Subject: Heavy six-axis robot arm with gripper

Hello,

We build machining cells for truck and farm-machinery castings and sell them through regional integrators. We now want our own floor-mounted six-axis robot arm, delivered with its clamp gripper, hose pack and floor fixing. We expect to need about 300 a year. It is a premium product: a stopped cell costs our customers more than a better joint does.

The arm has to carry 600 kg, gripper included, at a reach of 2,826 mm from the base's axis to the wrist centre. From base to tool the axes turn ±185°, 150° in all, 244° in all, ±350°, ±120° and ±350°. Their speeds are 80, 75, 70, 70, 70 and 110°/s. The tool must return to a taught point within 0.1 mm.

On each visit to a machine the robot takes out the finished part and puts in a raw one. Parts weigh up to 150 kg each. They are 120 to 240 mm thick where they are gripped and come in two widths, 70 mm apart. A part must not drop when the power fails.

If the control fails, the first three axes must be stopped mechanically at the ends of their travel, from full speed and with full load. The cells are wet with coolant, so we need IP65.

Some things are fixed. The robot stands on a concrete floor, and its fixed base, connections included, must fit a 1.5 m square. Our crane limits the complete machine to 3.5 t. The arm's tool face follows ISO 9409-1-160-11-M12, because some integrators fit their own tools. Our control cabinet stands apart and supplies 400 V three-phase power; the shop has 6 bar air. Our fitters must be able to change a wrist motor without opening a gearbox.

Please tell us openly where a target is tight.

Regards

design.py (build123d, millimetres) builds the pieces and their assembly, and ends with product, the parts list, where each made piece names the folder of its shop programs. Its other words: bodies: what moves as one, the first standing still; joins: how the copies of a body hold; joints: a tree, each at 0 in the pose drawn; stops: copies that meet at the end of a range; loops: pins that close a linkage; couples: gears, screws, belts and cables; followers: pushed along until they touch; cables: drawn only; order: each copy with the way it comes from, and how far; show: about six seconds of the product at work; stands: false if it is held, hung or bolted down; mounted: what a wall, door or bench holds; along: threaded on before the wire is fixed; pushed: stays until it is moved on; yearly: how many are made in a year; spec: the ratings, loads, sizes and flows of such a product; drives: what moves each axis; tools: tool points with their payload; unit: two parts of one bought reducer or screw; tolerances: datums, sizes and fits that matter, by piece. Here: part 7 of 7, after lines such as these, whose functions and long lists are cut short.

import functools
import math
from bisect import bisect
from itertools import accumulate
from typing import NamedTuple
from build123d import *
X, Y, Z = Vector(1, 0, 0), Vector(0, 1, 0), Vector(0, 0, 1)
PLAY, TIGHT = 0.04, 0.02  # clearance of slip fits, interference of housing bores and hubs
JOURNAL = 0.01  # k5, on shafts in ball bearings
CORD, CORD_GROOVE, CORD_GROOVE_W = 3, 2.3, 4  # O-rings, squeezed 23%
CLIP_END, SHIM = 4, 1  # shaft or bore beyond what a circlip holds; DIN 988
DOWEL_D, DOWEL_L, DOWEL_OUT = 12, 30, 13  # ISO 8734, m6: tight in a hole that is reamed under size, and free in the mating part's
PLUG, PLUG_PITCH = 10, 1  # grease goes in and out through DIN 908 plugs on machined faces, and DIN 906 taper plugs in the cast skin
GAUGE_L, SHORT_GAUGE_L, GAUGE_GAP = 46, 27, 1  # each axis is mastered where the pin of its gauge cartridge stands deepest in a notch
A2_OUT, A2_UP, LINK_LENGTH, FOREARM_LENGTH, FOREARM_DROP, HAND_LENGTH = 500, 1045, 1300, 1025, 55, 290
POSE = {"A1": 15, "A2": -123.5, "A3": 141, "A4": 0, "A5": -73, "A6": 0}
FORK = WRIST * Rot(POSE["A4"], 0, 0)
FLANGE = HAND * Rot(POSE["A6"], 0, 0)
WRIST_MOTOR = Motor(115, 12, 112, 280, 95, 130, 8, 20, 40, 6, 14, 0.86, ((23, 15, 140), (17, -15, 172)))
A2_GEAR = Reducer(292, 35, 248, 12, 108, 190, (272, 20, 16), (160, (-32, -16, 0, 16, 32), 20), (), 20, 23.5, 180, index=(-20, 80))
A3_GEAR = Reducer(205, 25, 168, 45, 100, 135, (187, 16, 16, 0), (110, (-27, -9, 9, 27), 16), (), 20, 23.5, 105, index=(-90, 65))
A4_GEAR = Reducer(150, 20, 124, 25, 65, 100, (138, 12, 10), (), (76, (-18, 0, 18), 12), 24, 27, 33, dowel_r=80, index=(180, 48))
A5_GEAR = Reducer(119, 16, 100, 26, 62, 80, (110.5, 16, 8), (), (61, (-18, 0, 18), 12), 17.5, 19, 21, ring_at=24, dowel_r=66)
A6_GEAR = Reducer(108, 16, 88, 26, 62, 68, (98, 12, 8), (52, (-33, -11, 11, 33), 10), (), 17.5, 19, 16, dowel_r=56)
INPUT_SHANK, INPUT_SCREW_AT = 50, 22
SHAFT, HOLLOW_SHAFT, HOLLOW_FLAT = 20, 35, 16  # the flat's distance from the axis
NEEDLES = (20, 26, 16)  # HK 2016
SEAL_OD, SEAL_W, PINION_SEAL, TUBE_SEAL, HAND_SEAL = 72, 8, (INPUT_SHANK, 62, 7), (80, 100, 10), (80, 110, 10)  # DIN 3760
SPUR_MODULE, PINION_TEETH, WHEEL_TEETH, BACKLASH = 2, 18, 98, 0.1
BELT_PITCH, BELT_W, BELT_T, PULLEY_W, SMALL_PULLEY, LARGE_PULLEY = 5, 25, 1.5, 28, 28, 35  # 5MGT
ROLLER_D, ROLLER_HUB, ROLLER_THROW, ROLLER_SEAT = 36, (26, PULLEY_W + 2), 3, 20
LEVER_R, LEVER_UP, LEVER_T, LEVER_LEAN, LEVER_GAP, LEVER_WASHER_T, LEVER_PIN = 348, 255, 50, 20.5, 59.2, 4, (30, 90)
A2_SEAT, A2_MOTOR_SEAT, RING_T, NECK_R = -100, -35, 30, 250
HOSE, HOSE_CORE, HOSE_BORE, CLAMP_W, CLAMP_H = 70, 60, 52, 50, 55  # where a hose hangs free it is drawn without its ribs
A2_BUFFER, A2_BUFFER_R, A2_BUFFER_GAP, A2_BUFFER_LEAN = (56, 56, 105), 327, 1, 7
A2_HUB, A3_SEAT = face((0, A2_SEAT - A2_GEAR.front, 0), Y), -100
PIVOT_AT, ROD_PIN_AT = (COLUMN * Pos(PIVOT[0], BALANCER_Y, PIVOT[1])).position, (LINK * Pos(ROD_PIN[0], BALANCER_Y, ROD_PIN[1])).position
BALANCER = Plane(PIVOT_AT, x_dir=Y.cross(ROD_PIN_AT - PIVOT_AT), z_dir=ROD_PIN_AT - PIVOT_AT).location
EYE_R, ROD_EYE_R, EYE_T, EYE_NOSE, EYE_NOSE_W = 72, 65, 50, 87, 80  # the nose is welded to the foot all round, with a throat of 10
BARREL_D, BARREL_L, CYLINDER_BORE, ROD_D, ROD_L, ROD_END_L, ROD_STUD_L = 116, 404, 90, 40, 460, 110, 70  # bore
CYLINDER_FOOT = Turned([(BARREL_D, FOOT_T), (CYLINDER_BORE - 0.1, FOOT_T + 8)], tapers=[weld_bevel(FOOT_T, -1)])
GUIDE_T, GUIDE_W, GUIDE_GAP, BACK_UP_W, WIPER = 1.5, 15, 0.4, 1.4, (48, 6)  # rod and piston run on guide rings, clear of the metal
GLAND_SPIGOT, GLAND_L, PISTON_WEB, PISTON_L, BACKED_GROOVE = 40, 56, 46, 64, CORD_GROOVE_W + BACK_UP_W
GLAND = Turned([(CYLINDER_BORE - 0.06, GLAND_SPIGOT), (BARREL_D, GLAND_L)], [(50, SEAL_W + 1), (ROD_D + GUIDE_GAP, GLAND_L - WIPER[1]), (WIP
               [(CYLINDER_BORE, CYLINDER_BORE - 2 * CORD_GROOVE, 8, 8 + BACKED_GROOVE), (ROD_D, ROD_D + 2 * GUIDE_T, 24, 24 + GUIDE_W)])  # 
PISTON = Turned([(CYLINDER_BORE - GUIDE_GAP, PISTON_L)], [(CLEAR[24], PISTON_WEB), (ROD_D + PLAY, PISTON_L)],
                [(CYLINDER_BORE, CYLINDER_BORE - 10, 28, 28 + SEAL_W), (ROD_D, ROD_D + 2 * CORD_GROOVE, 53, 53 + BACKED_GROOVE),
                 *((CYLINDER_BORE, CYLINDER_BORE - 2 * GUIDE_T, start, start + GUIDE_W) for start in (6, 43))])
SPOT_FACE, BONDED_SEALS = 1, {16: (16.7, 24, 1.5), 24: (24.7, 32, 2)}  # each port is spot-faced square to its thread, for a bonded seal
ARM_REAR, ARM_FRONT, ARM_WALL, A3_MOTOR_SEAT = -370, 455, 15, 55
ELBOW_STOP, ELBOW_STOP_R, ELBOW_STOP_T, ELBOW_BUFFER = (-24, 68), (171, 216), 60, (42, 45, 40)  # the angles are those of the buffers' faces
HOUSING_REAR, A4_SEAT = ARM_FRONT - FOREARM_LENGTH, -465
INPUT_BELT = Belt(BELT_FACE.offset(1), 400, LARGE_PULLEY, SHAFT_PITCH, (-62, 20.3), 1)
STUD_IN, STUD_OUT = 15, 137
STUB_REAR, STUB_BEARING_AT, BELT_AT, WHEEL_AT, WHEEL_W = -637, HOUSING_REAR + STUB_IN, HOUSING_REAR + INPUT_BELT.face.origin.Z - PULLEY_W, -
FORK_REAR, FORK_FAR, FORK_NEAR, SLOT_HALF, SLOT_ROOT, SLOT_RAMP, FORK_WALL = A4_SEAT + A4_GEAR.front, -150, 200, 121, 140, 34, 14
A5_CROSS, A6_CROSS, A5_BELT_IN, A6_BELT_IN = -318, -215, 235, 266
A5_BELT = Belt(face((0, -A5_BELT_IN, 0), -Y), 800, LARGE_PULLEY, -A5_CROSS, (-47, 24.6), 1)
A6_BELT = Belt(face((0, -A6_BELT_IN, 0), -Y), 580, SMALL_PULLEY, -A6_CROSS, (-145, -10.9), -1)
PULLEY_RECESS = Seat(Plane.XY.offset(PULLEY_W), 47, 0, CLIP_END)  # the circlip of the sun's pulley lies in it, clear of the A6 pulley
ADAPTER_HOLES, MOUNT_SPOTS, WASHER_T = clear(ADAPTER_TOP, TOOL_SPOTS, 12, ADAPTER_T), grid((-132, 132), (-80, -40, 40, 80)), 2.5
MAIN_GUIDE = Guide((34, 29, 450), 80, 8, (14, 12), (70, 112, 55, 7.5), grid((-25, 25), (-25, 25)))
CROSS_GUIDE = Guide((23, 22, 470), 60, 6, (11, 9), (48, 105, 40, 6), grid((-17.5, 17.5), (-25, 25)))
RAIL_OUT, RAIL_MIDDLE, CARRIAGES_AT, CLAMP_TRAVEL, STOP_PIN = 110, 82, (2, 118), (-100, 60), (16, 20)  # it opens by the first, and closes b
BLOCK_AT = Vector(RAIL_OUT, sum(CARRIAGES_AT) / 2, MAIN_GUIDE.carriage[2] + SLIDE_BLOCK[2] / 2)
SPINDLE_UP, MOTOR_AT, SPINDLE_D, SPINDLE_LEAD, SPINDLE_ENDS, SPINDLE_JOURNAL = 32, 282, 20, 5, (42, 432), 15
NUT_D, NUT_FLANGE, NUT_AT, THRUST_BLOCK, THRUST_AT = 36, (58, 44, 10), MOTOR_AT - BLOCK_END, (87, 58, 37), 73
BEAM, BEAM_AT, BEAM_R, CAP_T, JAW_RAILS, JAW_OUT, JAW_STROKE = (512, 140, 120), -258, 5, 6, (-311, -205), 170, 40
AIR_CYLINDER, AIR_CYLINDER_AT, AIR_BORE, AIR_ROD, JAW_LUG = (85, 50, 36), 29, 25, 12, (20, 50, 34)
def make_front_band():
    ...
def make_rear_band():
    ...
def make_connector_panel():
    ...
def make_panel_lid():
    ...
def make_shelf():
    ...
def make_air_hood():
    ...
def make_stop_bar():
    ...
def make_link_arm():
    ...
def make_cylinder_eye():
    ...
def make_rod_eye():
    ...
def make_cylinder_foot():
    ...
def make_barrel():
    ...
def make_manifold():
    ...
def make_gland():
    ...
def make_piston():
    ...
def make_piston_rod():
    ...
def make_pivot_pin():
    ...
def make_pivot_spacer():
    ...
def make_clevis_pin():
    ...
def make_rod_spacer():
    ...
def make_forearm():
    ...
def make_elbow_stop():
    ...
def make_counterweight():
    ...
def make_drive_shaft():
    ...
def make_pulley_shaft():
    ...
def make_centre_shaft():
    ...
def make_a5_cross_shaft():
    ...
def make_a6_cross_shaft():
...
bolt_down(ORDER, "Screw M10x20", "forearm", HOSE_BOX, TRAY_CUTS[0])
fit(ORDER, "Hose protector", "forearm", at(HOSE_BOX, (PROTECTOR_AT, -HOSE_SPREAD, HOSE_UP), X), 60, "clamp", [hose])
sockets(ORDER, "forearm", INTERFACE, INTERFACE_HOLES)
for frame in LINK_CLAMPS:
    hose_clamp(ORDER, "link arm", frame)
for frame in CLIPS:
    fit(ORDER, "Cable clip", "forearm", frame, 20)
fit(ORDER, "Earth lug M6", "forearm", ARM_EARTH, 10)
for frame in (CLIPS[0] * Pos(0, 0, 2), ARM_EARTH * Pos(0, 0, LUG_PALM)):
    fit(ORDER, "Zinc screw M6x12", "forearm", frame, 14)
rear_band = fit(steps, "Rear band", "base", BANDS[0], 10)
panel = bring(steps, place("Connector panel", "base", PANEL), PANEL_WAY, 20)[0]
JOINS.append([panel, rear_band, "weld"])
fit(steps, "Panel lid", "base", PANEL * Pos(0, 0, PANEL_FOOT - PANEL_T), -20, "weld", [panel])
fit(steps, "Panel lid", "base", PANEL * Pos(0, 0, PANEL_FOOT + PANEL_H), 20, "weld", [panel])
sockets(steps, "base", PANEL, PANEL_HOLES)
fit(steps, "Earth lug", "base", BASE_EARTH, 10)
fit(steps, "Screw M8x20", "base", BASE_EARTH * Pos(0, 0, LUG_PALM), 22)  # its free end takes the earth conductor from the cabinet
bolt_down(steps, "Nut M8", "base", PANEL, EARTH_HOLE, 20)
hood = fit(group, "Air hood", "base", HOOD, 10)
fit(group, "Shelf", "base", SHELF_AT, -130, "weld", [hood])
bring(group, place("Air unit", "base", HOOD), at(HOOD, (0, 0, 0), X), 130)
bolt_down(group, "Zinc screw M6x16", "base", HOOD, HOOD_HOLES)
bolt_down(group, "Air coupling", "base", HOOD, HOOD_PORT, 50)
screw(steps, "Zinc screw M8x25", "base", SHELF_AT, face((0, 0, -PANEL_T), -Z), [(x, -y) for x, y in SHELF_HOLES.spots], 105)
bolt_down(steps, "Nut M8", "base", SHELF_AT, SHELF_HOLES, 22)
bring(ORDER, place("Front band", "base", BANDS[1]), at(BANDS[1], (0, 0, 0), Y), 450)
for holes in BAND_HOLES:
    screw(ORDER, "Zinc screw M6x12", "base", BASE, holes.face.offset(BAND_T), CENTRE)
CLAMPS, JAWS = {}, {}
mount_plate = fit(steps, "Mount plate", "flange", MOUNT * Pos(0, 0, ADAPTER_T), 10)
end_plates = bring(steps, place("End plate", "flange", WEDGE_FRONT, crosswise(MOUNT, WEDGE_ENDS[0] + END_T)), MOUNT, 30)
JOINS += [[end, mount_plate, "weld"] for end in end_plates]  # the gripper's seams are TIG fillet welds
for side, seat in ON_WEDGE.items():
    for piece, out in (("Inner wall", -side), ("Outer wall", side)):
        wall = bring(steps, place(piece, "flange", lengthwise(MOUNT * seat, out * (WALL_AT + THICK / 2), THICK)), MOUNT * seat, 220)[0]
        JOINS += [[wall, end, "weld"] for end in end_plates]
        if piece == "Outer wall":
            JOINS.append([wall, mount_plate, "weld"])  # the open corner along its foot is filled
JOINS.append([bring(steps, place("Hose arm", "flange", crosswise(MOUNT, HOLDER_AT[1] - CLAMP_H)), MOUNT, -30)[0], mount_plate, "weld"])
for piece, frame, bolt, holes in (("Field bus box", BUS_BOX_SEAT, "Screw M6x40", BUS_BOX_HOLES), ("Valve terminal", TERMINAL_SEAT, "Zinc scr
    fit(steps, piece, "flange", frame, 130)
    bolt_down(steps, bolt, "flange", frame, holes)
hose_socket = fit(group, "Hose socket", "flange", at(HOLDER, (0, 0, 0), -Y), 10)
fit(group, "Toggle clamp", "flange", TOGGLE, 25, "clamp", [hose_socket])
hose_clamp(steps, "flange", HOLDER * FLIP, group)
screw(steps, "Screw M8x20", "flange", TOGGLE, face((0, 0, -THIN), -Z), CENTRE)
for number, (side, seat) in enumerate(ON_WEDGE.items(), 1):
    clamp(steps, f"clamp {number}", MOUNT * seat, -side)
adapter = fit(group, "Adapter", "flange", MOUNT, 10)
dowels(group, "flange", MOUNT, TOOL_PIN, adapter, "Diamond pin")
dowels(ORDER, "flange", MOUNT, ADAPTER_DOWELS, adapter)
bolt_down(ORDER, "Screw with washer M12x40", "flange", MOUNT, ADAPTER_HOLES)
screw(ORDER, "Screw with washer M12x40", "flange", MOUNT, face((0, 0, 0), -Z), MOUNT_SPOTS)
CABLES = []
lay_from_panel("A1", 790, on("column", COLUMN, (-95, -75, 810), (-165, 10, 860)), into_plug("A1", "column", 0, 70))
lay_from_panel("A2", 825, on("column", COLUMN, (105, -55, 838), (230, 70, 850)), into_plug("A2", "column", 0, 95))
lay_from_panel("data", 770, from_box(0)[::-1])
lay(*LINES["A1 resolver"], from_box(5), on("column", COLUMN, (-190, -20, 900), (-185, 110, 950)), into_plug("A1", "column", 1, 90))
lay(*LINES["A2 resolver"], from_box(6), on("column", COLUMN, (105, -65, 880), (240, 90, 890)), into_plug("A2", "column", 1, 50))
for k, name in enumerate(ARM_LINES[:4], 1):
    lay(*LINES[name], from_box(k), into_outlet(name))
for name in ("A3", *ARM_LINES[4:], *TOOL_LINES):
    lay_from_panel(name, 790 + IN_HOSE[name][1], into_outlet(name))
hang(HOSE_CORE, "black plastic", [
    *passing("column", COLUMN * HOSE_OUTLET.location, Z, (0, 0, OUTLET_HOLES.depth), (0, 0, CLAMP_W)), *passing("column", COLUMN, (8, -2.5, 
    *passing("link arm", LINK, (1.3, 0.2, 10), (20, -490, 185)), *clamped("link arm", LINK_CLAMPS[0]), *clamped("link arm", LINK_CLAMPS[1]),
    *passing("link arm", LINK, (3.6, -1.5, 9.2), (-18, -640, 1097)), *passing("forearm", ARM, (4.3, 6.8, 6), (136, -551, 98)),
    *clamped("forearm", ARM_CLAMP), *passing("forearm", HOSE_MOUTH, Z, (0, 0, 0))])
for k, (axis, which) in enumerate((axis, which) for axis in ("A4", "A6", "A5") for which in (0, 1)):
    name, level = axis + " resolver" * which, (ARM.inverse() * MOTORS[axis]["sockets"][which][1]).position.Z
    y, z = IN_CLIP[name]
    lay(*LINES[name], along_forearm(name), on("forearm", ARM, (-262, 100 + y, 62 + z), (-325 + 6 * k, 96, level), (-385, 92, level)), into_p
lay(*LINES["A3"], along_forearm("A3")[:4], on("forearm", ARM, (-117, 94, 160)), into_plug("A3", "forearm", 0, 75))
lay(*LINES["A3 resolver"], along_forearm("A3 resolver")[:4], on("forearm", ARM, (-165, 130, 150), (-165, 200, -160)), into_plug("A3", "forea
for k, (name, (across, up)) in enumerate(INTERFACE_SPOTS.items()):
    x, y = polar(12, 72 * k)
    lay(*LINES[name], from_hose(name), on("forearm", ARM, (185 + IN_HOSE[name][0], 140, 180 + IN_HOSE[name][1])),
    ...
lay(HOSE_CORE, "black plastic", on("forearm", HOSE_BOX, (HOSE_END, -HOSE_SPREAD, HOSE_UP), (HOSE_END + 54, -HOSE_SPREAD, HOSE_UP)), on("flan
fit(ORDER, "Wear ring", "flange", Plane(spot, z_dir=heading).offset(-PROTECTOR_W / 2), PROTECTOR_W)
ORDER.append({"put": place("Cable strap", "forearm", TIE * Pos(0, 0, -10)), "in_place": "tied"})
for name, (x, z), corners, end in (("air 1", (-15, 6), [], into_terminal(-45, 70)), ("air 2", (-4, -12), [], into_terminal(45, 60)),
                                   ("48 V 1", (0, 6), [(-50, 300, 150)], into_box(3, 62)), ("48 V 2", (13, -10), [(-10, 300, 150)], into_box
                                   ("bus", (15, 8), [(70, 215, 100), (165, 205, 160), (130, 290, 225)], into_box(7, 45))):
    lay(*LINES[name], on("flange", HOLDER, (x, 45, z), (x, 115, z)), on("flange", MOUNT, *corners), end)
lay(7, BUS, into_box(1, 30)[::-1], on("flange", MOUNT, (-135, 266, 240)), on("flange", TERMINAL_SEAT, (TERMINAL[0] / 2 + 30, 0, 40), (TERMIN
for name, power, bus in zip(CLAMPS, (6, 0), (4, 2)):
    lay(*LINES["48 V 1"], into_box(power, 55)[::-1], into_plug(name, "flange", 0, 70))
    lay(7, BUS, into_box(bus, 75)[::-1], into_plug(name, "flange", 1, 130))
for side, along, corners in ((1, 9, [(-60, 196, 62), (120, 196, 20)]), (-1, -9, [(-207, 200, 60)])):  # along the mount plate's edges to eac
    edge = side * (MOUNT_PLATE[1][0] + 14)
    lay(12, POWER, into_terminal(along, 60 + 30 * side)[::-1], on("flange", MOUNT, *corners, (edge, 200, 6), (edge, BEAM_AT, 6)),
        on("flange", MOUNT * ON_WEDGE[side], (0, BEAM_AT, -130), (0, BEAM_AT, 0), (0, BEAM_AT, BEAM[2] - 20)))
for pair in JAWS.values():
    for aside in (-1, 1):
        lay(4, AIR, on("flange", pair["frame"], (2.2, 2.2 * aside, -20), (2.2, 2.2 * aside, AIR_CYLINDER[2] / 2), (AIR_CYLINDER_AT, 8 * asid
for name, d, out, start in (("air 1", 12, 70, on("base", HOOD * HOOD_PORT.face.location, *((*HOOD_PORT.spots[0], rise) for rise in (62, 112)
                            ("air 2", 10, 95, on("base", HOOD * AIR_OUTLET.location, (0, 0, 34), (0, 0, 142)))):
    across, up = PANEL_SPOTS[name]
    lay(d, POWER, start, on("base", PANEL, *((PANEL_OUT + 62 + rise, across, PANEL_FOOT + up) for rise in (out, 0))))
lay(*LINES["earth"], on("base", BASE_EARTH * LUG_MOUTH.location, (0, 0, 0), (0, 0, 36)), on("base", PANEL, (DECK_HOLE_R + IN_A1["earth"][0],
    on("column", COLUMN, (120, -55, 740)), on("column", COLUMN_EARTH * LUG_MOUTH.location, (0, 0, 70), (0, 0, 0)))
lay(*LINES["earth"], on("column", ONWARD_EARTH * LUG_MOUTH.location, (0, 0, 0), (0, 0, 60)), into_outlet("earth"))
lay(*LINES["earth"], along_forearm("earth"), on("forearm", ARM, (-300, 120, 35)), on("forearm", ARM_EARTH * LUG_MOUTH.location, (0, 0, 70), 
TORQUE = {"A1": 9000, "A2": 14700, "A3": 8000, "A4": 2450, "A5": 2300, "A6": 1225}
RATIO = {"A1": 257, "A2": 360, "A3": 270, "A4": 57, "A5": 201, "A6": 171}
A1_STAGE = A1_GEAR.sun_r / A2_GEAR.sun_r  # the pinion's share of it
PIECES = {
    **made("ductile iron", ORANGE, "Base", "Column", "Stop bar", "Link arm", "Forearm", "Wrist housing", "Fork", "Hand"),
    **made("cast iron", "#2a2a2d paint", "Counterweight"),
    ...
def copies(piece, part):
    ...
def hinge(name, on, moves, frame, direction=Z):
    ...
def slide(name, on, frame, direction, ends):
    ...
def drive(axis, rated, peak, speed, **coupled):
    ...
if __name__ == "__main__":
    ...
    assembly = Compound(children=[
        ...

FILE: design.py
        *copies("A2 reducer O-ring", make_o_ring(2 * (A2_GEAR.body_r - CORD_GROOVE))),  # A2 reducer O-ring
        *copies("A2 input gear", make_input_gear(A2_GEAR, A2_MOTOR_SEAT - A2_SEAT - A2_GEAR.back)),  # A2 input gear
        *copies("Stop bar", make_stop_bar()),  # Stop bar
        *copies("Buffer", make_buffer()),  # Buffer
        *copies("Screw M10x35", make_cap_screw(10, 35)),  # Screw M10x35
        *copies("Stop screw M16x45", make_cap_screw(16, 45)),  # Stop screw M16x45
        *copies("Eye bolt", make_eye_bolt()),  # Eye bolt
        *copies("Link arm", make_link_arm()),  # Link arm
        *copies("A2 crash buffer", make_crash_buffer(A2_BUFFER)),  # A2 crash buffer
        *copies("Short gauge cartridge", make_gauge(SHORT_GAUGE_L)),  # Short gauge cartridge
        *copies("Bearing GE70 outer ring", make_swivel_ring(False)),  # Bearing GE70 outer ring
        *copies("Bearing GE70 inner ring", make_swivel_ring(True)),  # Bearing GE70 inner ring
        *copies("Barrel", make_barrel()),  # Barrel
        *copies("Manifold", make_manifold()),  # Manifold
        *copies("Cylinder foot", make_cylinder_foot()),  # Cylinder foot
        *copies("Cylinder eye", make_cylinder_eye()),  # Cylinder eye
        *copies("Bearing 5012 outer ring", make_bearing_ring("5012", False)),  # Bearing 5012 outer ring
        *copies("Bearing 5012 inner ring", make_bearing_ring("5012", True)),  # Bearing 5012 inner ring
        *copies("Piston", make_piston()),  # Piston
        *copies("Piston seal", make_seal(CYLINDER_BORE, PISTON.grooves[0][1], SEAL_W)),  # Piston seal
        *copies("Piston guide ring", make_split_ring(CYLINDER_BORE - 2 * GUIDE_T, CYLINDER_BORE - PLAY, GUIDE_W)),  # Piston guide ring
        *copies("Piston back-up ring", make_split_ring(ROD_D, ROD_D + 2 * CORD_GROOVE, BACK_UP_W)),  # Piston back-up ring
        *copies("Piston O-ring", make_o_ring(ROD_D)),  # Piston O-ring
        *copies("Piston rod", make_piston_rod()),  # Piston rod
        *copies("Gland", make_gland()),  # Gland
        *copies("Gland O-ring", make_o_ring(85)),  # Gland O-ring
        *copies("Gland back-up ring", make_split_ring(CYLINDER_BORE - 2 * CORD_GROOVE, CYLINDER_BORE, BACK_UP_W)),  # Gland back-up ring
        *copies("Rod guide ring", make_split_ring(ROD_D + PLAY, ROD_D + 2 * GUIDE_T, GUIDE_W)),  # Rod guide ring
        *copies("Wiper", make_seal(ROD_D, *WIPER)),  # Wiper
        *copies("Rod seal", make_seal(ROD_D, GLAND.inside[0][0], SEAL_W)),  # Rod seal
        *copies("Screw M6x30", make_cap_screw(6, 30)),  # Screw M6x30
        *copies("Breather", make_fitting([(PLUG, -8, 0), (18, 6, 22)], (14, 0, 6))),  # Breather
        *copies("Rod stud", make_fitting([(24, -ROD_STUD_L / 2, ROD_STUD_L / 2)])),  # Rod stud
        *copies("Bonded seal M16", make_ring(*BONDED_SEALS[16])),  # Bonded seal M16
        *copies("Bonded seal M24", make_ring(*BONDED_SEALS[24])),  # Bonded seal M24
        *copies("Rod eye", make_rod_eye()),  # Rod eye
        *copies("Filling coupling", make_fitting([(16, -12, 0), (19, 8, 34)], (24, 0, 8))),  # Filling coupling
        *copies("Manifold plug", make_fitting([(16, -12, 0)], (24, 0, 7))),  # Manifold plug
        *copies("Pressure gauge", make_fitting([(16, -12, 0), (50, 10, 36)], (24, 0, 10))),  # Pressure gauge
        *copies("Pivot spacer", make_pivot_spacer()),  # Pivot spacer
        *copies("Rod spacer", make_rod_spacer()),  # Rod spacer
        *copies("Pivot pin", make_pivot_pin()),  # Pivot pin
        *copies("Clevis pin", make_clevis_pin()),  # Clevis pin
        *copies("Screw M16x180", make_cap_screw(16, 180)),  # Screw M16x180
        *copies("Screw M16x160", make_cap_screw(16, 160)),  # Screw M16x160
        *copies("Accumulator", make_accumulator()),  # Accumulator
        *copies("Forearm", make_forearm()),  # Forearm
        *copies("Input seal", make_ring(INPUT_SHANK, SEAL_OD, SEAL_W)),  # Input seal
        *copies("A3 reducer case", make_reducer_case(A3_GEAR)),  # A3 reducer case
        *copies("A3 reducer carrier", make_reducer_carrier(A3_GEAR)),  # A3 reducer carrier
        *copies("A3 reducer crank", make_reducer_crank(A3_GEAR)),  # A3 reducer crank
        *copies("A3 reducer disc", make_reducer_disc(A3_GEAR)),  # A3 reducer disc
        *copies("A3 reducer bearing", make_reducer_bearing(A3_GEAR)),  # A3 reducer bearing
        *copies("A3 reducer seal", make_reducer_seal(A3_GEAR)),  # A3 reducer seal
        *copies("A3 reducer O-ring", make_o_ring(2 * (A3_GEAR.body_r - CORD_GROOVE))),  # A3 reducer O-ring
        *copies("Screw M16x50", make_cap_screw(16, 50)),  # Screw M16x50
        *copies("Elbow stop", make_elbow_stop()),  # Elbow stop
        *copies("A3 crash buffer", make_crash_buffer(ELBOW_BUFFER)),  # A3 crash buffer
        *copies("Screw M16x90", make_cap_screw(16, 90)),  # Screw M16x90
        *copies("A3 input gear", make_input_gear(A3_GEAR, A3_MOTOR_SEAT - A3_SEAT - A3_GEAR.back)),  # A3 input gear
        *copies("Fork", make_fork()),  # Fork
        *copies("Bearing 6204 outer ring", make_bearing_ring("6204", False)),  # Bearing 6204 outer ring
        *copies("Bearing 6204 inner ring", make_bearing_ring("6204", True)),  # Bearing 6204 inner ring
        *copies("Circlip 47", make_circlip(47)),  # Circlip 47
        *copies("Centre shaft", make_centre_shaft()),  # Centre shaft
        *copies("Circlip 20", make_circlip(20)),  # Circlip 20
        *copies("Shim 20", make_ring(SHAFT + 0.1, 28, SHIM)),  # Shim 20
        *copies("Key", make_key()),  # Key
        *copies("Mitre gear", make_mitre_gear(SHAFT)),  # Mitre gear
        *copies("End cap", make_end_cap()),  # End cap
        *copies("A5 tube", make_a5_tube()),  # A5 tube
        *copies("Needle bearing", make_ring(NEEDLES[0] + PLAY, *NEEDLES[1:])),  # Needle bearing
        *copies("Bearing 6307 outer ring", make_bearing_ring("6307", False)),  # Bearing 6307 outer ring
        *copies("Bearing 6307 inner ring", make_bearing_ring("6307", True)),  # Bearing 6307 inner ring
        *copies("Shim 35", make_ring(HOLLOW_SHAFT + 0.1, 45, SHIM)),  # Shim 35
        *copies("Hollow mitre gear", make_mitre_gear(HOLLOW_SHAFT)),  # Hollow mitre gear
        *copies("Circlip 35", make_circlip(35)),  # Circlip 35
        *copies("Hand", make_hand()),  # Hand
        *copies("Diamond pin", make_diamond_pin()),  # Diamond pin
        *copies("Dowel", make_dowel(DOWEL_D + JOURNAL, DOWEL_L)),  # Dowel
        *copies("Bearing 1014 outer ring", make_bearing_ring("1014", False)),  # Bearing 1014 outer ring
        *copies("Bearing 1014 inner ring", make_bearing_ring("1014", True)),  # Bearing 1014 inner ring
        *copies("Hand seal", make_ring(*HAND_SEAL)),  # Hand seal
        *copies("A6 idler shaft", make_a6_idler_shaft()),  # A6 idler shaft
        *copies("Bearing 3204 outer ring", make_bearing_ring("3204", False)),  # Bearing 3204 outer ring
        *copies("Bearing 3204 inner ring", make_bearing_ring("3204", True)),  # Bearing 3204 inner ring
        *copies("A5 reducer case", make_reducer_case(A5_GEAR)),  # A5 reducer case
        *copies("A5 reducer carrier", make_reducer_carrier(A5_GEAR)),  # A5 reducer carrier
        *copies("A5 reducer crank", make_reducer_crank(A5_GEAR)),  # A5 reducer crank
        *copies("A5 reducer disc", make_reducer_disc(A5_GEAR)),  # A5 reducer disc
        *copies("A5 reducer bearing", make_reducer_bearing(A5_GEAR)),  # A5 reducer bearing
        *copies("A5 reducer seal", make_reducer_seal(A5_GEAR)),  # A5 reducer seal
        *copies("A5 reducer O-ring", make_o_ring(2 * (A5_GEAR.body_r - CORD_GROOVE))),  # A5 reducer O-ring
        *copies("A5 lid", make_a5_lid()),  # A5 lid
        *copies("A5 sun gear", make_a5_sun_gear()),  # A5 sun gear
        *copies("Circlip 72", make_circlip(72)),  # Circlip 72
        *copies("Lid O-ring", make_o_ring(173)),  # Lid O-ring
        *copies("Bearing 3207 outer ring", make_bearing_ring("3207", False)),  # Bearing 3207 outer ring
        *copies("Bearing 3207 inner ring", make_bearing_ring("3207", True)),  # Bearing 3207 inner ring
        *copies("Screw M12x100", make_cap_screw(12, 100)),  # Screw M12x100
        *copies("Large pulley", make_pulley(LARGE_PULLEY, HOLLOW_SHAFT, True)),  # Large pulley
        *copies("Recessed pulley", make_pulley(LARGE_PULLEY, HOLLOW_SHAFT, True, [PULLEY_RECESS])),  # Recessed pulley
        *copies("Flanged pulley", make_pulley(SMALL_PULLEY, SHAFT, True)),  # Flanged pulley
        *copies("Trunnion", make_trunnion()),  # Trunnion
        *copies("Screw M8x25", make_cap_screw(8, 25)),  # Screw M8x25
        *copies("Zinc screw M8x25", make_cap_screw(8, 25)),  # Zinc screw M8x25
        *copies("Wrist cap", make_wrist_cap()),  # Wrist cap
        *copies("Screw M6x16", make_cap_screw(6, 16)),  # Screw M6x16
        *copies("Zinc screw M6x16", make_cap_screw(6, 16)),  # Zinc screw M6x16
        *copies("A6 sun gear", make_a6_sun_gear()),  # A6 sun gear
        *copies("Circlip 80", make_circlip(80)),  # Circlip 80
        *copies("A6 reducer case", make_reducer_case(A6_GEAR)),  # A6 reducer case
        *copies("A6 reducer carrier", make_reducer_carrier(A6_GEAR)),  # A6 reducer carrier
        *copies("A6 reducer crank", make_reducer_crank(A6_GEAR)),  # A6 reducer crank
        *copies("A6 reducer disc", make_reducer_disc(A6_GEAR)),  # A6 reducer disc
        *copies("A6 reducer bearing", make_reducer_bearing(A6_GEAR)),  # A6 reducer bearing
        *copies("A6 reducer seal", make_reducer_seal(A6_GEAR)),  # A6 reducer seal
        *copies("A6 reducer O-ring", make_o_ring(2 * (A6_GEAR.body_r - CORD_GROOVE))),  # A6 reducer O-ring
        *copies("Tool flange", make_tool_flange()),  # Tool flange
        *copies("Cartridge", make_cartridge()),  # Cartridge
        *copies("A5 cross shaft", make_a5_cross_shaft()),  # A5 cross shaft
        *copies("Small pulley", make_pulley(SMALL_PULLEY, SHAFT)),  # Small pulley
        *copies("A6 cross shaft", make_a6_cross_shaft()),  # A6 cross shaft
        *copies("A5 side belt", make_belt(A5_BELT)),  # A5 side belt
        *copies("Roller hub", make_roller_hub()),  # Roller hub
        *copies("Roller", make_ring(ROLLER_HUB[0] + 2 * PLAY, ROLLER_D, PULLEY_W)),  # Roller
        *copies("Roller post", make_roller_post()),  # Roller post
        *copies("A6 side belt", make_belt(A6_BELT)),  # A6 side belt
        *copies("Screw M10x150", make_cap_screw(10, 150)),  # Screw M10x150
        *copies("Belt cover", make_belt_cover()),  # Belt cover
        *copies("A4 reducer case", make_reducer_case(A4_GEAR)),  # A4 reducer case
        *copies("A4 reducer carrier", make_reducer_carrier(A4_GEAR)),  # A4 reducer carrier
        *copies("A4 reducer crank", make_reducer_crank(A4_GEAR)),  # A4 reducer crank
        *copies("A4 reducer disc", make_reducer_disc(A4_GEAR)),  # A4 reducer disc
        *copies("A4 reducer bearing", make_reducer_bearing(A4_GEAR)),  # A4 reducer bearing
        *copies("A4 reducer seal", make_reducer_seal(A4_GEAR)),  # A4 reducer seal
        *copies("A4 reducer O-ring", make_o_ring(2 * (A4_GEAR.body_r - CORD_GROOVE))),  # A4 reducer O-ring
        *copies("A4 sun gear", make_sun_gear(A4_GEAR, WHEEL_AT - A4_SEAT, 2 * A4_GEAR.bore_r, HOLLOW_SHAFT + 2)),  # A4 sun gear
        *copies("A4 wheel", make_a4_wheel()),  # A4 wheel
        *copies("Wrist housing", make_wrist_housing()),  # Wrist housing
        *copies("Bearing 6007 outer ring", make_bearing_ring("6007", False)),  # Bearing 6007 outer ring
        *copies("Bearing 6007 inner ring", make_bearing_ring("6007", True)),  # Bearing 6007 inner ring
        *copies("A4 pinion", make_a4_pinion()),  # A4 pinion
        *copies("Pulley shaft", make_pulley_shaft()),  # Pulley shaft
        *copies("A5 input belt", make_belt(INPUT_BELT)),  # A5 input belt
        *copies("Coupling", make_coupling()),  # Coupling
        *copies("Drive shaft", make_drive_shaft()),  # Drive shaft
        *copies("Coupling hub", make_coupling_hub()),  # Coupling hub
        *copies("Stud", make_fitting([(10, -STUD_IN, STUD_OUT)])),  # Stud
        *copies("Nut M10", make_fitting([], (16, 0, 8.4), 10)),  # Nut M10
        *copies("Wrist motor housing", make_motor_housing(WRIST_MOTOR)),  # Wrist motor housing
        *copies("Wrist motor rotor", make_motor_rotor(WRIST_MOTOR)),  # Wrist motor rotor
        *copies("Wrist motor stator", make_motor_stator(WRIST_MOTOR)),  # Wrist motor stator
        *copies("Wrist motor bearing", make_motor_ring(WRIST_MOTOR, "front")),  # Wrist motor bearing
        *copies("Wrist motor brake", make_motor_ring(WRIST_MOTOR, "brake")),  # Wrist motor brake
        *copies("Wrist motor resolver", make_motor_ring(WRIST_MOTOR, "resolver")),  # Wrist motor resolver
        *copies("Wrist motor socket M23", make_motor_socket(23)),  # Wrist motor socket M23
        *copies("Wrist motor socket M17", make_motor_socket(17)),  # Wrist motor socket M17
        *copies("Coupling sleeve", make_coupling_sleeve()),  # Coupling sleeve
        *copies("Counterweight", make_counterweight()),  # Counterweight
        *copies("Hose tray", make_hose_tray()),  # Hose tray
        *copies("Interface plate", make_interface_plate()),  # Interface plate

        *copies("Tool hose", make_tool_hose()),  # Tool hose
        *copies("Return spring", make_return_spring()),  # Return spring
        *copies("Hose clamp", make_hose_clamp()),  # Hose clamp
        *copies("Tray bridge", make_tray_bridge()),  # Tray bridge
        *copies("Tray panel", make_tray_panel()),  # Tray panel
        *copies("Bridge leg", make_bridge_leg()),  # Bridge leg
        *copies("Outrigger", make_outrigger()),  # Outrigger
        *copies("Screw M8x120", make_cap_screw(8, 120)),  # Screw M8x120
        *copies("Nut M8", make_fitting([], (13, 0, 6.8), 8)),  # Nut M8
        *copies("Screw M10x20", make_cap_screw(10, 20)),  # Screw M10x20
        *copies("Hose protector", make_hose_protector(HOSE - 8)),  # Hose protector
        *copies("Bulkhead connector", make_connector("Bulkhead connector", 28)),  # Bulkhead connector
        *copies("Air coupling", make_connector("Air coupling", 28, bore=8)),  # Air coupling
        *copies("Cable clip", make_cable_clip()),  # Cable clip
        *copies("Zinc screw M6x12", make_cap_screw(6, 12)),  # Zinc screw M6x12
        *copies("Rear band", make_rear_band()),  # Rear band
        *copies("Connector panel", make_connector_panel()),  # Connector panel
        *copies("Panel lid", make_panel_lid()),  # Panel lid
        *copies("Shelf", make_shelf()),  # Shelf
        *copies("Power connector", make_connector("Power connector", 50, 56, 80)),  # Power connector
        *copies("Wrist power connector", make_connector("Wrist power connector", 32)),  # Wrist power connector
        *copies("Bus connector", make_connector("Bus connector", 24)),  # Bus connector
        *copies("Data connector", make_connector("Data connector", 18)),  # Data connector
        *copies("Lock nut M40", make_fitting([], (46, 0, 5), 40)),  # Lock nut M40
        *copies("Lock nut M25", make_fitting([], (30, 0, 5), 25)),  # Lock nut M25
        *copies("Lock nut M20", make_fitting([], (27, 0, 5), 20)),  # Lock nut M20
        *copies("Lock nut M16", make_fitting([], (22, 0, 5), 16)),  # Lock nut M16
        *copies("Lock nut M12", make_fitting([], (17, 0, 5), 12)),  # Lock nut M12
        *copies("Screw M8x20", make_cap_screw(8, 20)),  # Screw M8x20
        *copies("Air hood", make_air_hood()),  # Air hood
        *copies("Air unit", make_air_unit()),  # Air unit
        *copies("Front band", make_front_band()),  # Front band
        *copies("Beam", make_beam()),  # Beam
        *copies("Hose arm", make_hose_arm()),  # Hose arm
        *copies("Mount plate", make_mount_plate()),  # Mount plate
        *copies("Slide plate", make_slide_plate()),  # Slide plate
        *copies("Screw M5x20", make_cap_screw(5, 20)),  # Screw M5x20
        *copies("Air cylinder", make_air_cylinder()),  # Air cylinder
        *copies("Air piston", make_air_piston()),  # Air piston
        *copies("Jaw pad", make_round_buffer()),  # Jaw pad
        *copies("Valve terminal", make_valve_terminal()),  # Valve terminal
        *copies("End plate", make_end_plate()),  # End plate
        *copies("Inner wall", make_inner_wall()),  # Inner wall
        *copies("Outer wall", make_outer_wall()),  # Outer wall
        *copies("Beam cap", make_beam_cap()),  # Beam cap
        *copies("Motor plate", make_motor_plate()),  # Motor plate
        *copies("Gusset", make_gusset()),  # Gusset
        *copies("Yoke", make_yoke()),  # Yoke
        *copies("Ball screw", make_ball_screw()),  # Ball screw
        *copies("Ball nut", make_ball_nut()),  # Ball nut
        *copies("Thrust block", make_thrust_block()),  # Thrust block
        *copies("Slide block", make_slide_block()),  # Slide block
        *copies("Slide bridge", make_slide_bridge()),  # Slide bridge
        *copies("Spindle coupling", make_spindle_coupling()),  # Spindle coupling
        *copies("Clamp motor", make_clamp_motor()),  # Clamp motor
        *copies("Clamp motor shaft", make_clamp_motor_shaft()),  # Clamp motor shaft
        *copies("Finger bar", make_finger_bar()),  # Finger bar
        *copies("Finger cheek", make_finger_cheek()),  # Finger cheek
        *copies("Finger foot", make_finger_foot()),  # Finger foot
        *copies("Driver block", make_driver_block()),  # Driver block
        *copies("Jaw foot", make_jaw_foot()),  # Jaw foot
        *copies("Jaw lug", make_jaw_lug()),  # Jaw lug
        *copies("Jaw floor", make_jaw_floor()),  # Jaw floor
        *copies("Work stop", make_work_stop()),  # Work stop
        *copies("Inner cheek", make_inner_cheek()),  # Inner cheek
        *copies("Outer cheek", make_outer_cheek()),  # Outer cheek
        *copies("Slot bar", make_slot_bar()),  # Slot bar
        *copies("Clamp motor socket M23", make_motor_socket(23)),  # Clamp motor socket M23
        *copies("Clamp motor socket M17", make_motor_socket(17)),  # Clamp motor socket M17
        *copies("Main rail", make_rail(MAIN_GUIDE)),  # Main rail
        *copies("Main carriage", make_carriage(MAIN_GUIDE)),  # Main carriage
        *copies("Cross rail", make_rail(CROSS_GUIDE)),  # Cross rail
        *copies("Cross carriage", make_carriage(CROSS_GUIDE)),  # Cross carriage
        *copies("Stop pin", make_fitting([(8, -12, 0), (STOP_PIN[0], 0, STOP_PIN[1])], socket=6)),  # Stop pin
        *copies("Field bus box", make_bus_box()),  # Field bus box
        *copies("Screw M6x25", make_cap_screw(6, 25)),  # Screw M6x25
        *copies("Screw M6x35", make_cap_screw(6, 35)),  # Screw M6x35
        *copies("Screw M6x40", make_cap_screw(6, 40)),  # Screw M6x40
        *copies("Screw M8x35", make_cap_screw(8, 35)),  # Screw M8x35
        *copies("Zinc screw M6x20", make_cap_screw(6, 20)),  # Zinc screw M6x20
        *copies("Zinc screw M6x25", make_cap_screw(6, 25)),  # Zinc screw M6x25
        *copies("Zinc screw M6x30", make_cap_screw(6, 30)),  # Zinc screw M6x30
        *copies("Zinc screw M6x45", make_cap_screw(6, 45)),  # Zinc screw M6x45
        *copies("Zinc screw M8x30", make_cap_screw(8, 30)),  # Zinc screw M8x30
        *copies("Zinc screw M8x35", make_cap_screw(8, 35)),  # Zinc screw M8x35
        *copies("Zinc screw M8x120", make_cap_screw(8, 120)),  # Zinc screw M8x120
        *copies("Zinc screw M10x40", make_cap_screw(10, 40)),  # Zinc screw M10x40
        *copies("Zinc screw M10x60", make_cap_screw(10, 60)),  # Zinc screw M10x60
        *copies("Adapter", make_adapter()),  # Adapter
        *copies("Screw with washer M12x40", make_fitting([(12, WASHER_T - 40, 0), (24, 0, WASHER_T), (18, 0, WASHER_T + 12)], socket=10)),  # Screw with washer M12x40
        *copies("Wear ring", make_hose_protector(HOSE_CORE - 1)),  # Wear ring
        *copies("Hose socket", make_hose_socket()),  # Hose socket
        *copies("Toggle clamp", make_toggle_clamp()),  # Toggle clamp
        *copies("Cable strap", make_ring(35, 38, 20)),  # Cable strap
    ])

product = {
    "name": "Six-axis heavy-payload robot with clamp gripper",
    "yearly": 300,
    "pieces": PIECES,

    "bodies": BODIES,
    "joins": JOINS,
    "joints": [
        hinge("A1", "base", "column", A1_AXIS), hinge("A2", "column", "link arm", A2_AXIS, -Z), hinge("A3", "link arm", "forearm", A3_AXIS, -Z),
        hinge("A4", "forearm", "fork", A4_AXIS), hinge("A5", "fork", "hand", A5_AXIS), hinge("A6", "hand", "flange", A6_AXIS),
        hinge("A1 centre gear", "column", "A1 centre gear", A1_AXIS),
        *(hinge(f"{axis} rotor", on, f"{axis} rotor", MOTORS[axis]["frame"])
          for axis, on in (("A1", "column"), ("A2", "column"), ("A3", "forearm"), ("A4", "forearm"), ("A5", "forearm"), ("A6", "fork"))),  # A6's motor is on the forearm; its turn is counted from the fork
        hinge("A4 sun", "forearm", "A4 sun", A4_AXIS), hinge("A5 tube", "fork", "A5 tube", A4_AXIS),
        hinge("A5 cross shaft", "fork", "A5 cross shaft", at(FORK, (A5_CROSS, FORK_FAR, 0), -Y)), hinge("A5 sun", "fork", "A5 sun", A5_AXIS, -Z),
        hinge("A6 cross shaft", "fork", "A6 cross shaft", at(FORK, (A6_CROSS, FORK_FAR, 0), -Y)), hinge("A6 idler", "hand", "A6 idler", A5_AXIS, -Z),
        hinge("A6 sun", "hand", "A6 sun", A6_AXIS),
        {**hinge("cylinder", "column", "cylinder", BALANCER, Y), "range": [-2, 17]},
        *(hinge(name, body, name, frame) for name, (body, frame, _) in ROLLERS.items()),
        {**hinge("stop lever", "base", "stop lever", LEVER, -Z), "range": [0, 2 * LEVER_LEAN]},
        {"name": "piston", "type": "slide", "on": "cylinder", "moves": "piston", "at": point(GLAND_AT, 0, 0, 0), "axis": way(BALANCER),
         "range": [math.ceil(EYE_NOSE + CYLINDER_FOOT.outside[-1][1] + 19 - PISTON_FOOT), math.floor(GLAND_FOOT - PISTON_FOOT - PISTON_L)]},
        *(slide(name, "flange", unit["frame"] * Pos(RAIL_OUT, BLOCK_AT.Y, SPINDLE_UP), -Y, CLAMP_TRAVEL) for name, unit in CLAMPS.items()),
        *(hinge(f"{name} screw", "flange", f"{name} screw", MOTORS[name]["frame"] * Pos(0, 0, THRUST_AT)) for name in CLAMPS),
        *(slide(f"jaw {number}", "flange", pair["frame"] * Pos(JAW_OUT, 0, AIR_CYLINDER[2] / 2), -X, (0, JAW_STROKE)) for number, pair in JAWS.items()),
        *(slide(f"finger {number}", pair["clamp"], pair["pin"], -X, (0, JAW_STROKE)) for number, pair in JAWS.items()),
    ],
    "followers": [{"joint": "stop lever", "between": [lever, dog], "pushed": True}],
    "stops": [{"joint": "stop lever", "at": at, "between": [lever, buffer]} for at, buffer in zip((2 * LEVER_LEAN, 0), lever_buffers)]
             + [{"joint": name, "at": at, "between": pair} for name, unit in CLAMPS.items() for at, pair in zip(CLAMP_TRAVEL, unit["stops"])],
    "loops": [{"between": ["piston", "link arm"], "at": list(ROD_PIN_AT), "axis": way(BALANCER, Y)},
              *({"between": [f"jaw {number}", f"finger {number}"], "type": "slot", "at": point(pair["pin"], 0, 0, 0), "axis": way(pair["pin"]), "along": way(pair["pin"], Y)}
                for number, pair in JAWS.items())],
    # In the wrist, A4 also turns the tube of A5, and A5 the idler of A6; each couple lists its own axis only
    "couples": [
        {"follows": "A1 centre gear", "drive": "A1", "ratio": -RATIO["A1"] / A1_STAGE, "between": [a1_sun, a1_parts[2]], "unit": True},
        {"follows": "A1 rotor", "drive": "A1 centre gear", "ratio": -A1_STAGE, "between": [a1_pinion, a1_sun], "unit": True},
        {"follows": "A2 rotor", "drive": "A2", "ratio": -RATIO["A2"], "between": [a2_pinion, a2_parts[2]], "unit": True},
        {"follows": "A3 rotor", "drive": "A3", "ratio": RATIO["A3"], "between": [a3_pinion, a3_parts[2]], "unit": True},
        {"follows": "A4 sun", "drive": "A4", "ratio": RATIO["A4"], "between": [a4_sun, a4_parts[2]], "unit": True},
        {"follows": "A4 rotor", "drive": "A4 sun", "ratio": -WHEEL_TEETH / PINION_TEETH, "between": [a4_pinion, a4_wheel]},
        {"follows": "A5 sun", "drive": "A5", "ratio": -RATIO["A5"], "between": [a5_sun, a5_parts[2]], "unit": True},
        {"follows": "A5 cross shaft", "drive": "A5 sun", "between": [CROSS["A5"][1], a5_sun_pulley], "belt": a5_belt},
        {"follows": "A5 tube", "drive": "A5 cross shaft", "ratio": 1, "between": [tube_gear, CROSS["A5"][0]]},
        {"follows": "A5 rotor", "drive": "A5 tube", "between": [input_pulley, tube_pulley], "belt": input_belt},
        {"follows": "A6 sun", "drive": "A6", "ratio": RATIO["A6"], "between": [a6_sun, a6_parts[2]], "unit": True},
        {"follows": "A6 idler", "drive": "A6 sun", "ratio": -1, "between": [idler_gear, a6_sun_gear]},
        {"follows": "A6 cross shaft", "drive": "A6 idler", "between": [CROSS["A6"][1], idler_pulley], "belt": a6_belt},
        {"follows": "A6 rotor", "drive": "A6 cross shaft", "ratio": 1, "between": [centre_gear, CROSS["A6"][0]]},
        *({"follows": f"{name} screw", "drive": name, "ratio": -360 / SPINDLE_LEAD, "between": unit["screw"], "unit": True} for name, unit in CLAMPS.items()),
    ],
    # Rated is the reducer's rating at most; each motor's stall torque times ratio and efficiency (0.85; 0.7 to 0.8 in the wrist) is above it.
    # A2's peak is its motor's 115 N m through 360 to 1, and within the reducer's 2.5 times its rating.
    # A2's torques are without the counterbalance, which takes up to 16 kN m off the drive. A6 turns with A5 as well as A4
    "drives": [drive("A1", TORQUE["A1"], 22000, 80), drive("A2", 13000, 35000, 75), drive("A3", TORQUE["A3"], 20000, 70), drive("A4", TORQUE["A4"], 6100, 70),
               drive("A5", TORQUE["A5"], 5500, 70, **{"with": "A4"}), drive("A6", TORQUE["A6"], 3060, 110, **{"with": "A4"}),
               *(drive(name, 4500, 6700, 80) for name in CLAMPS),
               *({"joint": f"jaw {number}", "by": pair["cylinder"], "rated": 225, "peak": 225, "speed": 200} for number, pair in JAWS.items())],
    "tools": [{"on": tool_flange, "at": point(FLANGE, HAND_LENGTH, 0, 0), "payload_kg": 600}],  # the gripper counts within the 600 kg, not on top of them
    # Rails, all from the controller's cabinet, which holds their fuses, through the connectors on the base:
    #   motors: three-phase 400 V from six servo drives; 30 A (72 A for a second) for A1 to A3, 11 A (22 A) for A4 to A6; the stop circuit cuts the drives and drops the brakes
    #   brakes: 24 V 8 A from the cabinet's brake outputs, two cores in each motor's power cable, which also earths it
    #   data: 24 V 0.5 A and the resolver bus, 9 mm cable to the resolver board on the column
    #   tool: two 48 V 10 A lines, which the stop circuit cuts, the field bus (green), and two air lines at 6 bar through the service unit
    #   earth: a bolt on the connector panel, and 16 mm2 from there past the bearing of A1 to a bolt in the column, and on through the hose to the forearm
    # Each motor has one cable from the base: 16 mm with 75 A plugs for A1 to A3, 11 mm with 30 A plugs for the wrist. All are torsion cables.
    # Resolvers and thermistors: an 8 mm lead from each motor to its socket on the resolver box.
    # Gripper: the bus, two air lines and the two 48 V lines pass the interface plate and the tool hose. The field bus box hands one 48 V line and the bus
    # to each clamp motor, whose own drive works its brake and reads its encoder, and 24 V and the bus to the valve terminal. From there a sheath
    # with four air lines runs to each beam, and two of them to each cylinder.
    "cables": CABLES,
    "order": ORDER,
    "show": [{"move": {"A1": -35, "A2": 55, "A3": -52, "A5": 75, "A6": -45, "clamp 1": -60}, "seconds": 1.5},
             {"move": {"clamp 1": 30, "jaw 1": JAW_STROKE, "jaw 2": JAW_STROKE}, "seconds": 1.2},
             {"move": {"A1": 10, "A2": 30, "A3": -65, "A4": 45, "A5": 40, "A6": 30, "clamp 2": CLAMP_TRAVEL[1], "jaw 3": JAW_STROKE, "jaw 4": JAW_STROKE}, "seconds": 1.1},
             {"move": {"A1": 75, "A2": 55, "A3": -75, "A4": 90, "A5": 110, "A6": -45}, "seconds": 1.2},
             {"move": {**dict.fromkeys(CLAMPS, 0), **{f"jaw {number}": 0 for number in JAWS}}, "seconds": 0.8},
             {"move": dict.fromkeys(POSE, 0), "seconds": 1.7}],
    "tolerances": {"together": [["Lever foot", "Base"], ["Adapter", "Mount plate"]]},  # the pins' holes are reamed through both, once they are screwed together
    "stands": False,
    "mounted": PLATES + ANCHORS,
    "spec": {"grams": 2650000 + 185000 + 30000 + 155000, "volts": 400, "ip": 65},
}
